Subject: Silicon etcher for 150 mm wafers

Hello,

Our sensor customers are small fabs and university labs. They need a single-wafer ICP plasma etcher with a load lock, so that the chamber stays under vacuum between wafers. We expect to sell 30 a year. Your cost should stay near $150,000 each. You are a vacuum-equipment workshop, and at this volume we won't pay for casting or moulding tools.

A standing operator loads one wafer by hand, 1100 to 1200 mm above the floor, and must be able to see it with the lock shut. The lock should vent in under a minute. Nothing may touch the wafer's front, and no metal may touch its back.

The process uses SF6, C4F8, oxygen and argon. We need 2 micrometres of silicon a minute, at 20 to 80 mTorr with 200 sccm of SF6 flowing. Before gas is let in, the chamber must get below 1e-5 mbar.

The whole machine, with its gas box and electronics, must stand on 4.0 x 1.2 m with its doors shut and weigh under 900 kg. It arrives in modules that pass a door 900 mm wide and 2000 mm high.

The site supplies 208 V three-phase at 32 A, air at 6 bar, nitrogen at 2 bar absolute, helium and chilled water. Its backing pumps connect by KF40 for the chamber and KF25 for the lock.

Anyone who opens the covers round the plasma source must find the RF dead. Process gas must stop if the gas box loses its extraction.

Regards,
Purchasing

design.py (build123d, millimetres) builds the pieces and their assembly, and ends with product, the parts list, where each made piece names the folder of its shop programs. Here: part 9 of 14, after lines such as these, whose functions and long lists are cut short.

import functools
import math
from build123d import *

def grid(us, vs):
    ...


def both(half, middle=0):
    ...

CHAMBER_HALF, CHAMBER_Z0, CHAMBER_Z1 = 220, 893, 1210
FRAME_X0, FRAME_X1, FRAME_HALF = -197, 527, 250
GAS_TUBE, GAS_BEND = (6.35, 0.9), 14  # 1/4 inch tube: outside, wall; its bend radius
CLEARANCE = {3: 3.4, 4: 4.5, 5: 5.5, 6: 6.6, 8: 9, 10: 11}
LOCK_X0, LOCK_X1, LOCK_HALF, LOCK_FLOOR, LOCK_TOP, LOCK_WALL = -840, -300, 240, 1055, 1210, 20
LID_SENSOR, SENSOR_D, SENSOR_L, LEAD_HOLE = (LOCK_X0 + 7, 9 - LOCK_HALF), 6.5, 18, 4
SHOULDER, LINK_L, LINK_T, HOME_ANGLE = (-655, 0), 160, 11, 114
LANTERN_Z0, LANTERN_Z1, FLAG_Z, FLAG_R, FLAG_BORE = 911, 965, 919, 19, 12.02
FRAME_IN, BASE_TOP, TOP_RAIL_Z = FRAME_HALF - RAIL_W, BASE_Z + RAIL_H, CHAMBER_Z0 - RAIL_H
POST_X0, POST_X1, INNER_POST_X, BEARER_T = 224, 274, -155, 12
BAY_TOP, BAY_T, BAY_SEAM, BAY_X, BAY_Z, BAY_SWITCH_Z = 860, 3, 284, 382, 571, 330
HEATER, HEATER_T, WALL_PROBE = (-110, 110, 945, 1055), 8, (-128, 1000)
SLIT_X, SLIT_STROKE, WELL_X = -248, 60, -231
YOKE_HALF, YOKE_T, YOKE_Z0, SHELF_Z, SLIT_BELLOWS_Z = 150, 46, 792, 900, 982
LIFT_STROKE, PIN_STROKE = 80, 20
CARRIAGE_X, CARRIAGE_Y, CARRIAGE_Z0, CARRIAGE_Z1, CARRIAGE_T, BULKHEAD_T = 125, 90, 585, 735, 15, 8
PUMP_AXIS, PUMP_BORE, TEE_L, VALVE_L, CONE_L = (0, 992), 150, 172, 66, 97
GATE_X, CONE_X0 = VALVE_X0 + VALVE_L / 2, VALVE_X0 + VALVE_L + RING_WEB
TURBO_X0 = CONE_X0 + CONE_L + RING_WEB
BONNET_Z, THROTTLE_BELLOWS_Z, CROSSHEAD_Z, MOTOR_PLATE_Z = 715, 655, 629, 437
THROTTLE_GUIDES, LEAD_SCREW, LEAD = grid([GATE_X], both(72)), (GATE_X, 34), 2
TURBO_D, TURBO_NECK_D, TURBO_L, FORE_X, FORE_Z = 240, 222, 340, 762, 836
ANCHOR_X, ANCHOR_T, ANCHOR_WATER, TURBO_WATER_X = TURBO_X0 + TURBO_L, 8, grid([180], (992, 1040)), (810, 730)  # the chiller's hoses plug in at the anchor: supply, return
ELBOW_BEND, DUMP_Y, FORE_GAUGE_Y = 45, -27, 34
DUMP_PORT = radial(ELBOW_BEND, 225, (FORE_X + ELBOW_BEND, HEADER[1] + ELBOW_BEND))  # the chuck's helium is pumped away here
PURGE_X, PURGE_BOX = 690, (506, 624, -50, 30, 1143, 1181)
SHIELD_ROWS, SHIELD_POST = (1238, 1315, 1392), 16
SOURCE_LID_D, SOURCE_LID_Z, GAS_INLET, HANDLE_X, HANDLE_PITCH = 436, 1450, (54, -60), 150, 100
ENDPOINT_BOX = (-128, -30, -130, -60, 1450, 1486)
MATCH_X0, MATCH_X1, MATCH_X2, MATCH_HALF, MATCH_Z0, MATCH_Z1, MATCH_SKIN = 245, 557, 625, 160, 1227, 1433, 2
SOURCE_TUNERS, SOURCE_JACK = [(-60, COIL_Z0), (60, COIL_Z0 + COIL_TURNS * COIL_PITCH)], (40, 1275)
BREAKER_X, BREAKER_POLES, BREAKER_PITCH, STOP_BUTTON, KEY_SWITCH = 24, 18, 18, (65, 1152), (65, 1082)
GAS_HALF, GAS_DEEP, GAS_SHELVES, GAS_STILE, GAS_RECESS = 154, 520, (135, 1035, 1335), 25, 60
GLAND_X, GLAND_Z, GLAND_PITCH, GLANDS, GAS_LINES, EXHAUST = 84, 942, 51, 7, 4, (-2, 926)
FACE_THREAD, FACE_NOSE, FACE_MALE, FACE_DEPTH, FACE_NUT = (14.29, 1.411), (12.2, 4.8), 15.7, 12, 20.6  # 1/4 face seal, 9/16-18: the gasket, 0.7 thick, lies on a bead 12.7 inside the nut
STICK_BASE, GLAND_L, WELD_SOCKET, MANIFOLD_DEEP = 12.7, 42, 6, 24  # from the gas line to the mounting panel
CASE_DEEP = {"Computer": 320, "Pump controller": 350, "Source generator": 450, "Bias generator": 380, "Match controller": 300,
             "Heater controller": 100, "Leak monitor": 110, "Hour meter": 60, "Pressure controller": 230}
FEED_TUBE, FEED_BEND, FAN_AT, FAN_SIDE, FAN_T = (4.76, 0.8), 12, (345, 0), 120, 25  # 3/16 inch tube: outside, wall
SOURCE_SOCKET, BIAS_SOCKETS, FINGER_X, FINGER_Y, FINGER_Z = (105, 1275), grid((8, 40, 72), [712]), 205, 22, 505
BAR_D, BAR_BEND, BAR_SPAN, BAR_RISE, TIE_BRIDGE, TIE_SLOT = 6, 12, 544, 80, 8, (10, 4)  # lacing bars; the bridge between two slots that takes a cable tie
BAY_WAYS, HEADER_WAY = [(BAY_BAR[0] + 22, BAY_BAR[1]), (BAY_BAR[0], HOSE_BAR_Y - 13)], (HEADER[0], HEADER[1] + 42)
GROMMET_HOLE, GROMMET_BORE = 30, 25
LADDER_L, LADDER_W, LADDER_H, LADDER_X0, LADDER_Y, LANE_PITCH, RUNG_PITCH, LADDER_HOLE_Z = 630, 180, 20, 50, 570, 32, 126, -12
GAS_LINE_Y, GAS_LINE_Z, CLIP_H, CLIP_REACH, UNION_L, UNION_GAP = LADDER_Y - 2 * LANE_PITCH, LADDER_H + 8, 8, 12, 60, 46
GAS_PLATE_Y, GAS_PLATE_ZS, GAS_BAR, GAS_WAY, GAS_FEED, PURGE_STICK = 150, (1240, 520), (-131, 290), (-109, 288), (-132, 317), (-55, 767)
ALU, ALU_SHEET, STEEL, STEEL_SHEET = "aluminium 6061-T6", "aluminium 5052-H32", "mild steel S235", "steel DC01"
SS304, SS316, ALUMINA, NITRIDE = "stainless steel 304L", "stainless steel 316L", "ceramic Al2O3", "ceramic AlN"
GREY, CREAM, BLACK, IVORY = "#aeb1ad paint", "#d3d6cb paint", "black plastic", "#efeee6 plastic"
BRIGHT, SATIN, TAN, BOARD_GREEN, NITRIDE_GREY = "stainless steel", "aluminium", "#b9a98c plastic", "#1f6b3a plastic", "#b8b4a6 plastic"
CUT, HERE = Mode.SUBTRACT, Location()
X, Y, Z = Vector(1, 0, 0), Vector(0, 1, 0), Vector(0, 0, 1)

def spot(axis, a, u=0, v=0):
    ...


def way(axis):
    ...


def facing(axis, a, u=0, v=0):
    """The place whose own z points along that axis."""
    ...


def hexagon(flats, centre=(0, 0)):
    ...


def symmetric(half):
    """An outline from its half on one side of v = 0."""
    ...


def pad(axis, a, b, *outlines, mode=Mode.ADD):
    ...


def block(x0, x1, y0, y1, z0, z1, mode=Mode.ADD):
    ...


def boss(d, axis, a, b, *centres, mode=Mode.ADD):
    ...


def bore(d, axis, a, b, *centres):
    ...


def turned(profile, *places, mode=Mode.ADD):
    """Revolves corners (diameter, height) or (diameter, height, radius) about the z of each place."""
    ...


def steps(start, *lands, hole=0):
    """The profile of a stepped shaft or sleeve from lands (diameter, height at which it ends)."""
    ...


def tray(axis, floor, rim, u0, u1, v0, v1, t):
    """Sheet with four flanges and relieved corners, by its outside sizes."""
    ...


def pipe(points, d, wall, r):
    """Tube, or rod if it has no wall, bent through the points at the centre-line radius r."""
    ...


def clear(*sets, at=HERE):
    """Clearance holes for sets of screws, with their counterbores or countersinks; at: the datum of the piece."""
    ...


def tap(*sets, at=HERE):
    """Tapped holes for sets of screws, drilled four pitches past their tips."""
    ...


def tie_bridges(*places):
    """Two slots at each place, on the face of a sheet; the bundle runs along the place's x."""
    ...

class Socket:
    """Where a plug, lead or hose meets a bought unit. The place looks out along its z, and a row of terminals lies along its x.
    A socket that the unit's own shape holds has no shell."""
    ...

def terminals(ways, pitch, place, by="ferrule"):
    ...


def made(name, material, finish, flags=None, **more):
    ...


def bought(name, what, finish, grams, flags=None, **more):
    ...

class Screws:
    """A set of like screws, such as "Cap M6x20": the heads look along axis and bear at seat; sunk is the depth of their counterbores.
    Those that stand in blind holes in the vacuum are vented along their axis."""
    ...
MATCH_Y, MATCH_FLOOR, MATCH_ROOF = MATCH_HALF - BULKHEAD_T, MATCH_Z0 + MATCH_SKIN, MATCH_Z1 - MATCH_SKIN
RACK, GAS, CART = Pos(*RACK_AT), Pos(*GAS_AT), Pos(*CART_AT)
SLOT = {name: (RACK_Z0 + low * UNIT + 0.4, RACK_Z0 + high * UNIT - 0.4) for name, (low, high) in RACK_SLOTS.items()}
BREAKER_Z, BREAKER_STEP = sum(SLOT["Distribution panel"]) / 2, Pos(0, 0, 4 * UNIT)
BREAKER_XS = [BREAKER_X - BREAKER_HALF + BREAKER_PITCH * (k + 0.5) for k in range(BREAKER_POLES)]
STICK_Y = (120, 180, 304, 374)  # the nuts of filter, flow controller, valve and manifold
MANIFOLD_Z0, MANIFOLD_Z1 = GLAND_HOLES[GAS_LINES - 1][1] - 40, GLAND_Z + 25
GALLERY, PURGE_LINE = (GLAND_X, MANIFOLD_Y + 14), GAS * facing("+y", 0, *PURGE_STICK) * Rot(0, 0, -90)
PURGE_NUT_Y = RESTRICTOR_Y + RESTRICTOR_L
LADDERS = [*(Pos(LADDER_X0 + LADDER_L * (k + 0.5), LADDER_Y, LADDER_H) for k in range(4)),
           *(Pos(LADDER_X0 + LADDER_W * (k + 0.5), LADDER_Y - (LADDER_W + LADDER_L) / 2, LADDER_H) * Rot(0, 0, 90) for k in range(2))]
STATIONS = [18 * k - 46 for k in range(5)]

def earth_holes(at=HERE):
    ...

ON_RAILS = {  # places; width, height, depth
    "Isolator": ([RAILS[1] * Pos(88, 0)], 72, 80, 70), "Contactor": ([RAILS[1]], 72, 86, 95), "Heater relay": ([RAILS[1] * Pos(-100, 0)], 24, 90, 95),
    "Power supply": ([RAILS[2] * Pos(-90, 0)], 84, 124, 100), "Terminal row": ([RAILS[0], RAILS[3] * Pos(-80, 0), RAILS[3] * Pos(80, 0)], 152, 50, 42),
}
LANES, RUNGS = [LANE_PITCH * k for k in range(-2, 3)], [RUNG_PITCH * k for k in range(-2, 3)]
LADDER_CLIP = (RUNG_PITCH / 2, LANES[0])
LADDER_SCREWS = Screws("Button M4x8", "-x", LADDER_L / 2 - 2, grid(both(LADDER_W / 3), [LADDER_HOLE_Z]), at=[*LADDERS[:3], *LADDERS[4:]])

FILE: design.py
@bought("Grommet", "open grommet 25 for a hole of 30", "black rubber", 3, {"material": "rubber EPDM"}, places=[
    *(Pos(*c, BAY_TOP - BAY_T / 2) for c in BAY_WAYS), *(GAS * Pos(*c, z + 1) for z in GAS_SHELVES[:2] for c in (GAS_WAY, GAS_FEED)),
    *(facing("+x", MATCH_X2 - MATCH_SKIN / 2, *c) for c in (SOURCE_JACK, SOURCE_SOCKET))])
def make_grommet():
    with BuildPart() as p:
        turned(symmetric([(GROMMET_BORE, 3), (GROMMET_HOLE + 2, 3), (GROMMET_HOLE + 5, 1), (GROMMET_HOLE, 1)]))
    return p.part


@made("Cable ladder", STEEL_SHEET, "zinc steel", places=LADDERS)
def make_cable_ladder():
    """Laser-cut, folded and tapped, with five lanes of tie bridges; the sections are screwed together and lie on the floor behind the modules."""
    with BuildPart() as p:
        tray("z", 0, -LADDER_H, *both(LADDER_L / 2), *both(LADDER_W / 2), 2)
        clear(LADDER_SCREWS, at=LADDERS[4])
        for place in LADDERS[:2]:
            tap(LADDER_SCREWS, at=place)
        earth_holes(LADDERS[2])
        tie_bridges(*(Pos(*c) for c in grid(RUNGS, LANES)))
        bore(4, "z", -2, 0, (LADDER_CLIP[0], LADDER_CLIP[1] - CLIP_REACH))
    return p.part


# ---- Gas lines: 1/4 inch tube, from the manifold along the ladders and up the rear post to the source lid

RISER, GAS_DROP = ((POST_X0 + POST_X1) / 2, FRAME_HALF + CLIP_H), tuple((GAS * Pos(*GALLERY)).position)[:2]
DROP_WELD_Z, UNION_Z = 90, 1000
GAS_PATHS = {
    "Manifold purge tube": [(GAS * Pos(x, y, PURGE_STICK[1])).position for x, y in ((PURGE_STICK[0], PURGE_NUT_Y + GLAND_L - 1), (PURGE_STICK[0], GALLERY[1]), (GLAND_X - 6.7, GALLERY[1]))],
    "Gas floor line": [(*GAS_DROP, DROP_WELD_Z), (*GAS_DROP, GAS_LINE_Z), (GAS_DROP[0], GAS_LINE_Y, GAS_LINE_Z),
                       (420, GAS_LINE_Y, GAS_LINE_Z), (420, GAS_LINE_Y, BASE_TOP), (*RISER, BASE_TOP), (*RISER, UNION_Z - UNION_GAP / 2)],
    "Gas top line": [(*RISER, UNION_Z + UNION_GAP / 2), *((*c, SOURCE_LID_Z + 17) for c in (RISER, (GAS_INLET[0], RISER[1] + GAS_INLET[0] - RISER[0]), (GAS_INLET[0], GAS_INLET[1] + 26)))],
}
CLIPS = [*(ladder * Pos(*LADDER_CLIP) for ladder in LADDERS[1:3]), *(facing("+y", FRAME_HALF, RISER[0], z) * Rot(0, 0, 90) for z in (300, 820))]
CLIP_SCREWS = Screws("Button M4x8", "+z", 3, [(0, -CLIP_REACH)], at=CLIPS)


def gas_line(name):
    with BuildPart() as p:
        pipe(GAS_PATHS[name], *GAS_TUBE, GAS_BEND)
    return p.part


@made("Manifold purge tube", SS316, BRIGHT)
def make_manifold_purge_tube():
    """Bent tube, orbital-welded."""
    return gas_line("Manifold purge tube")


@made("Gas drop", SS316, BRIGHT, places=[Pos(*GAS_DROP, DROP_WELD_Z)])
def make_gas_drop():
    """Sawn tube, orbital-welded."""
    with BuildPart() as p:
        turned(steps(0, (GAS_TUBE[0], MANIFOLD_Z0 + 7 - DROP_WELD_Z), hole=GAS_TUBE[0] - 2 * GAS_TUBE[1]))
    return p.part


@made("Gas floor line", SS316, BRIGHT)
def make_gas_floor_line():
    """Bent tube."""
    return gas_line("Gas floor line")


@made("Gas top line", SS316, BRIGHT)
def make_gas_top_line():
    """Bent tube; it comes off with the source lid."""
    return gas_line("Gas top line")


@bought("Gas union", "1/4 face seal joint, 316L: two socket-weld glands, male and female nut, nickel gasket", BRIGHT, 65, {"material": SS316}, places=[Pos(*RISER, UNION_Z)])
def make_gas_union():
    """The line's only joint outside the gas box; it is undone to lift the source lid."""
    with BuildPart() as p:
        boss(8.9, "z", *both(UNION_L / 2))
        pad("z", FACE_DEPTH - FACE_NUT, FACE_DEPTH, hexagon(19.05))
        pad("z", FACE_MALE, FACE_MALE + 6, hexagon(15.88))
        turned(steps(-UNION_L / 2, (GAS_TUBE[0], -UNION_GAP / 2), (4.6, UNION_GAP / 2), (GAS_TUBE[0], UNION_L / 2)), mode=CUT)
    return p.part


@bought("Tube clip", "tube clip 1/4 inch, one screw", BLACK, 3, {"material": "PA6"}, places=CLIPS)
def make_tube_clip():
    with BuildPart() as p:
        pad("x", -6, 6, [(-CLIP_REACH - 6, 0), (6, 0), (6, CLIP_H + 6, 5), (-6, CLIP_H + 6, 5), (-6, 3), (-CLIP_REACH - 6, 3)])
        bore(GAS_TUBE[0], "x", -6, 6, (0, CLIP_H))
        block(-6, 6, 0, 6, *both(GAS_TUBE[0] / 2, CLIP_H), CUT)
        bore(CLEARANCE[4], "z", 0, 3, (0, -CLIP_REACH))
    return p.part


# ---- Sockets, terminals and hose ports of the bought units, in the coordinates in which each is drawn


def rear_sockets(name, z, **kinds):
    """The sockets in a row on the back of a case: name=(plug, x)."""
    return {key: Socket(by, facing("+y", CASE_DEEP[name], x, z)) for key, (by, x) in kinds.items()}


def rail_terminals(name, top=(), bottom=(), front=()):
    """Rows of (ways, pitch) on a unit that sits on a rail."""
    _, _, high, deep = ON_RAILS[name]
    rows = {"top": (top, facing("+y", high / 2, 0, 24)), "bottom": (bottom, facing("-y", -high / 2, 0, 24)), "front": (front, Pos(0, 0, deep))}
    return {key: terminals(*row, place) for key, (row, place) in rows.items() if row}


def hose_port(place):
    return Socket("fitting", place, shell=False)


def elbow_port(flats, high):
    return {"hose": hose_port(facing("-y", -flats / 2 - 12, 0, high - 6))}


SOCKETS = {
    # Load lock and slit valve
    "Arm motor": {"wires": Socket("lead", facing("-x", SHOULDER[0] - 28.5, SHOULDER[1], LANTERN_Z0 - 112))},
    "Lid sensor": {"wires": Socket("lead", facing("-z", LOCK_TOP - SENSOR_L - 6.5, *LID_SENSOR), shell=False)},
    "Home sensor": {"wires": Socket("lead", facing("-z", -40), shell=False)},
    "Lock pump valve": {"wires": Socket("M8 3", facing("-z", -128, 10, 0)), "hose": Socket("fitting", facing("-z", -128, -10, 0))},
    "Slit pilot valve": {"wires": Socket("lead", facing("+y", 50 - YOKE_HALF, SLIT_X - 12, YOKE_Z0 - 92)),
                         **{key: Socket("fitting", facing("+y", 50 - YOKE_HALF, SLIT_X + x, YOKE_Z0 - z)) for key, x, z in (("in", -12, 66), ("a", 14, 24), ("b", 0, 50))}},
    "Reed switch": {"wires": Socket("lead", Pos(0, -7, 1), shell=False)},
    "Small air elbow": elbow_port(12, 15), "Air elbow": elbow_port(14, 18), "Large air elbow": elbow_port(22, 26),
    # Chamber, electrode and pump line
    "Wall heater": {"wires": Socket("lead", facing("+x", 80, -CHAMBER_HALF - 15, HEATER[2] + 22))},
    "Wall probe": {"wires": Socket("lead", Pos(0, 0, 12), shell=False)},
    "Chuck contact": {"wires": Socket("solder", facing("-z", -18))},
    "Chuck fitting": {"hose": hose_port(facing("-z", -20))},
    "Helium break": {"hose": hose_port(facing("-z", -56))},
    "Service elbow": {"in": hose_port(facing("-z", -14)), "out": hose_port(facing("-y", -18, 0, 13))},
    "Pin cylinder": {"wires": Socket("lead", facing("-z", -56 - PIN_STROKE))},
    "Rough gauge": {"wires": Socket("M8 6", facing("+x", 15, 0, 48))},
    "Vent valve": {"wires": Socket("M8 3", facing("+x", 14, 0, 50)), **{key: Socket("fitting", facing("+x", 14, y, 22)) for key, y in zip(("in", "on"), both(7))}},
    "Water reducer": {"hose": hose_port(Pos(0, 0, 22))},
    "Flow switch": {"hose": hose_port(Pos(0, 0, 60)), "wires": Socket("lead", facing("-y", -20, 0, 26))},
    "Process gauge": {"wires": Socket("M12 8", facing("+x", 38, 0, -60))},
    "Penning gauge": {"wires": Socket("M8 3", facing("-y", -41, 0, -60))},
    "Throttle motor": {"wires": Socket("lead", facing("+y", LEAD_SCREW[1] + 21, GATE_X, MOTOR_PLATE_Z - 52))},

    "Turbopump": {"wires": Socket("M23 19", facing("+x", TURBO_X0 + TURBO_L + 20, *PUMP_AXIS) * Rot(0, 0, 90), exit=Y),
                  **{key: Socket("fitting", facing("+y", TURBO_D / 2, x, PUMP_AXIS[1])) for key, x in zip(("in", "out"), TURBO_WATER_X)}},
    "Foreline valve": {"hose": Socket("fitting", facing("-z", -159))},
    "Purge valve": {"wires": Socket("M8 3", facing("+y", 11, -14, 16))},
    "Purge controller": {"wires": Socket("D-sub 9", facing("-x", PURGE_BOX[0], 12, PURGE_BOX[4] + 20)), "hose": Socket("fitting", facing("-x", PURGE_BOX[0], -25, PURGE_BOX[4] + 18))},
    # Source and matches
    "Endpoint unit": {"wires": Socket("M8 3", facing("+y", ENDPOINT_BOX[3], sum(ENDPOINT_BOX[:2]) / 2, ENDPOINT_BOX[4] + 17))},
    "Gas inlet valve": {"hose": Socket("fitting", facing("+y", GAS_INLET[1] + 16, GAS_INLET[0], SOURCE_LID_Z + 54))},
    "Tuner motor": {"wires": Socket("M8 6", Pos(0, 0, BULKHEAD_T + 56))},
    "Coil elbow": {"hose": hose_port(facing("+x", 20, 0, 11))},
    "Coil flow switch": {"in": hose_port(facing("-z", -14)), "out": Socket("fitting", facing("-y", -11, 0, 38)), "wires": Socket("M8 3", facing("+x", 11, 0, 24))},
    "Shield switch": {"wires": terminals(2, 3, Pos(0, 0, SHIELD_POST + 10), "solder")},
    "Source thermostat": {"wires": terminals(2, 7, Pos(0, 0, 14), "solder")},
    "Match socket": {"out": Socket("M12 8", Pos(0, 0, 12), shell=False), "in": Socket("JST PHD 2x4", facing("-z", -12), shell=False)},
    "Chuck socket": {"out": Socket("push-pull 2", Pos(0, 0, 12)), "in": terminals(2, 7, facing("-z", -12), "solder")},
    "RF plug": {"wires": Socket("mould", Pos(0, 0, 48))},
    "Match fan": {"wires": Socket("lead", facing("+y", FAN_AT[1] + FAN_SIDE / 2, FAN_AT[0] + 35, MATCH_FLOOR + 12))},
    # Service bay
    "Air union": {"hose": hose_port(facing("-z", -14))},
    "Bay plug": {"wires": terminals(3, 2.8, facing("-z", -8), "solder")},
    "Bay socket": {"wires": terminals(3, 7, facing("-z", -8), "solder")},
    "Pilot island": {"wires": Socket("D-sub 9", Pos(48, 0, 20) * Rot(0, 0, 90)), "in": Socket("fitting", facing("-x", -68, 0, 12)),
                     **{f"{port}{k}": Socket("fitting", Pos(x, y, 38)) for k, x in enumerate(STATIONS, 1) for port, y in zip("ab", both(9))}},
    "Hose tee": {"in": Socket("fitting", facing("-x", -8, 0, 12)), "up": Socket("fitting", facing("+y", 12, 0, 12)), "down": Socket("fitting", facing("-y", -12, 0, 12))},
    "Helium controller": {"wires": Socket("D-sub 9", facing("+y", 40, 0, 36)), "in": Socket("fitting", facing("-x", -19, 25, 40)), "out": Socket("fitting", facing("-y", -40, 0, 40)),
                          "dump": Socket("fitting", facing("-x", -19, -25, 20))},
    "Foreline elbow": {"hose": Socket("fitting", facing("-y", DUMP_Y, *DUMP_PORT))},
    "Chuck supply": {"wires": Socket("M8 4", Pos(12, 25, 36)), "out": Socket("lead", facing("-y", -40, 0, 26))},
    "Cover switch": {"wires": Socket("lead", facing("-y", -9, 0, 5))},
    "Earth stud": {"wires": Socket("ring M6", facing("-y", 0, 0, 5) * Rot(0, 0, 90))},
    # Control rack
    "Isolator": rail_terminals("Isolator", (4, 18), (4, 18)),
    "Contactor": rail_terminals("Contactor", (3, 18), (3, 18), (6, 8)),
    "Heater relay": rail_terminals("Heater relay", (2, 10), (2, 10), (2, 8)),
    "Power supply": rail_terminals("Power supply", (3, 7.5), (), (4, 7.5)),
    "Terminal row": rail_terminals("Terminal row", (24, 6.2), (24, 6.2)),
    "Breaker bank": {"line": terminals(3, BREAKER_PITCH, facing("+z", BREAKER_Z + 41, BREAKER_XS[1], 24)),
                     "load": terminals(14, BREAKER_PITCH, facing("-z", BREAKER_Z - 41, BREAKER_XS[6] + BREAKER_PITCH / 2, 24))},
    "Computer": rear_sockets("Computer", 600, bay=("D-sub 9", -170), gas=("D-sub 9", -130), generators=("D-sub 25", -78), mains=("C13", 60))
    | rear_sockets("Computer", 700, panel=("D-sub 25", -160), pumps=("D-sub 9", -105)),
    "Pump controller": rear_sockets("Pump controller", sum(SLOT["Pump controller"]) / 2, remote=("D-sub 9", -150), pump=("M23 19", -70), mains=("C13", 60)),
    "Pressure controller": rear_sockets("Pressure controller", 0, remote=("D-sub 9", -90), valve=("D-sub 15", -45), gauge=("D-sub 9", 0), mains=("C13", 70)),
    "Heater controller": {"wires": terminals(4, 7, facing("+y", CASE_DEEP["Heater controller"], 0, 10)), "probe": terminals(3, 7, facing("+y", CASE_DEEP["Heater controller"], 0, -10))},
    "Leak monitor": {"wires": terminals(4, 7, facing("+y", CASE_DEEP["Leak monitor"]))},
    "Hour meter": {"wires": terminals(2, 7, facing("+y", CASE_DEEP["Hour meter"]))},
    "Lamp button": {"wires": terminals(4, 4, facing("+y", 35), "solder")},
    "Rocker": {"wires": terminals(2, 7, facing("+y", 20) * Rot(0, 0, 90), "solder")},
    "Stop button": {"wires": terminals(2, 8, facing("-z", -48))},
    "Key switch": {"wires": terminals(2, 8, facing("-z", -40))},
    # Gas box and generators
    "Flow controller": {"wires": Socket("D-sub 9", facing("-x", -115, 0, 62) * Rot(0, 0, 90))},
    "Gas valve": {"hose": Socket("fitting", facing("-x", -74, 0, 40))},
    "Exhaust switch": {"wires": Socket("lead", Pos(-14, 0, 32))},
    "Inlet tube": {"hose": hose_port(Pos(0, 0, STICK_Y[0] + 5))},
    "Signal socket": {"wires": terminals(4, 2.8, facing("+y", 12) * Rot(0, 0, 90), "solder")},
    "Round socket": {"wires": terminals(4, 2.8, facing("-z", -14), "solder")},
    "Source generator": rear_sockets("Source generator", 240, remote=("D-sub 9", -40), mains=("C19", -140)),
    "Bias generator": rear_sockets("Bias generator", 400, remote=("D-sub 9", -40), mains=("C13", -140)),
    "Match controller": rear_sockets("Match controller", 516, remote=("D-sub 9", -40), mains=("C13", -140), source=("D-sub 25", 30), bias=("D-sub 25", 95)),
}


# ---- Harnesses. An end is named "Copy-1:socket", or by the copy alone for its wires (its hose, in a harness of hoses).

HARNESSES = []
WIRE_D = {0.25: 1.45, 0.5: 1.7, 1.5: 3, 2.5: 3.7, 6: 4.8}  # by mm2
HOSE_D, TIE_PITCH = 6, 150
PU_HOSE, PTFE_HOSE, METAL_HOSE = ("black PU hose 6x4", "black"), ("PTFE hose 6x4", "white"), ("corrugated 316L hose 6x3 with welded tube ends", "grey")  # kind, colour
PLUG_OUT = {"D-sub": 34, "M8": 30, "M12": 40, "M23": 64, "push-pull": 34, "C13": 44, "C19": 52, "ring": 11, "ferrule": 5, "solder": 1, "JST": 3}
CORE_COLOURS = ["white", "brown", "green", "yellow", "grey", "pink", "blue", "red", "black", "violet"]  # DIN 47100
NET_COLOURS = {"PE": "green-yellow", "GND": "white"}


class Hold:
    """A cable tie on a copy: the bundle runs along a face or bar, and lies against the point on it from one side. Without a copy, a loose breakout.
    stuck: with tape instead of a tie."""

    def __init__(self, copy, point, along, side=Vector(), stuck=False):
        self.copy, self.point, self.along, self.side = copy, Vector(point), along, side
        self.fixing = {"by": "tape", "on": copy} if stuck else {"tie": copy} if copy else {}


def bar_ties(copy, axis, centre, side, *levels, d=BAR_D):
    return {a: Hold(copy, spot(axis, a, *centre) + side * d / 2, way(axis), side) for a in levels}


def bridge_tie(copy, place):
    return Hold(copy, place.position, Plane(place).x_dir, Plane(place).z_dir)


def lane_ties(ladders, lane):
    """The ties of one lane, rung by rung."""
    return [bridge_tie(f"Cable ladder-{k}", LADDERS[k - 1] * Pos(rung, LANES[lane])) for k in ladders for rung in RUNGS]


def curve(start, leaves, points, end, arrives):
    """Points on the smooth line that a cable takes."""
    knots = [start, *map(Vector, points), end]
    legs = [b - a for a, b in zip(knots, knots[1:])]
    ways = [leaves, *((a.normalized() + b.normalized()).normalized() for a, b in zip(legs, legs[1:])), arrives]
    line = [start]
    for a, leg, u, v in zip(knots, legs, ways, ways[1:]):
        reach = leg.length / (3 * math.cos(math.radians(u.get_angle(leg) + v.get_angle(leg)) / 4) ** 2)
        line += [a + u * reach * 3 * t * (1 - t) ** 2 + (leg - v * reach) * 3 * t * t * (1 - t) + leg * t ** 3 for t in (k / 12 for k in range(1, 13))]
    return line
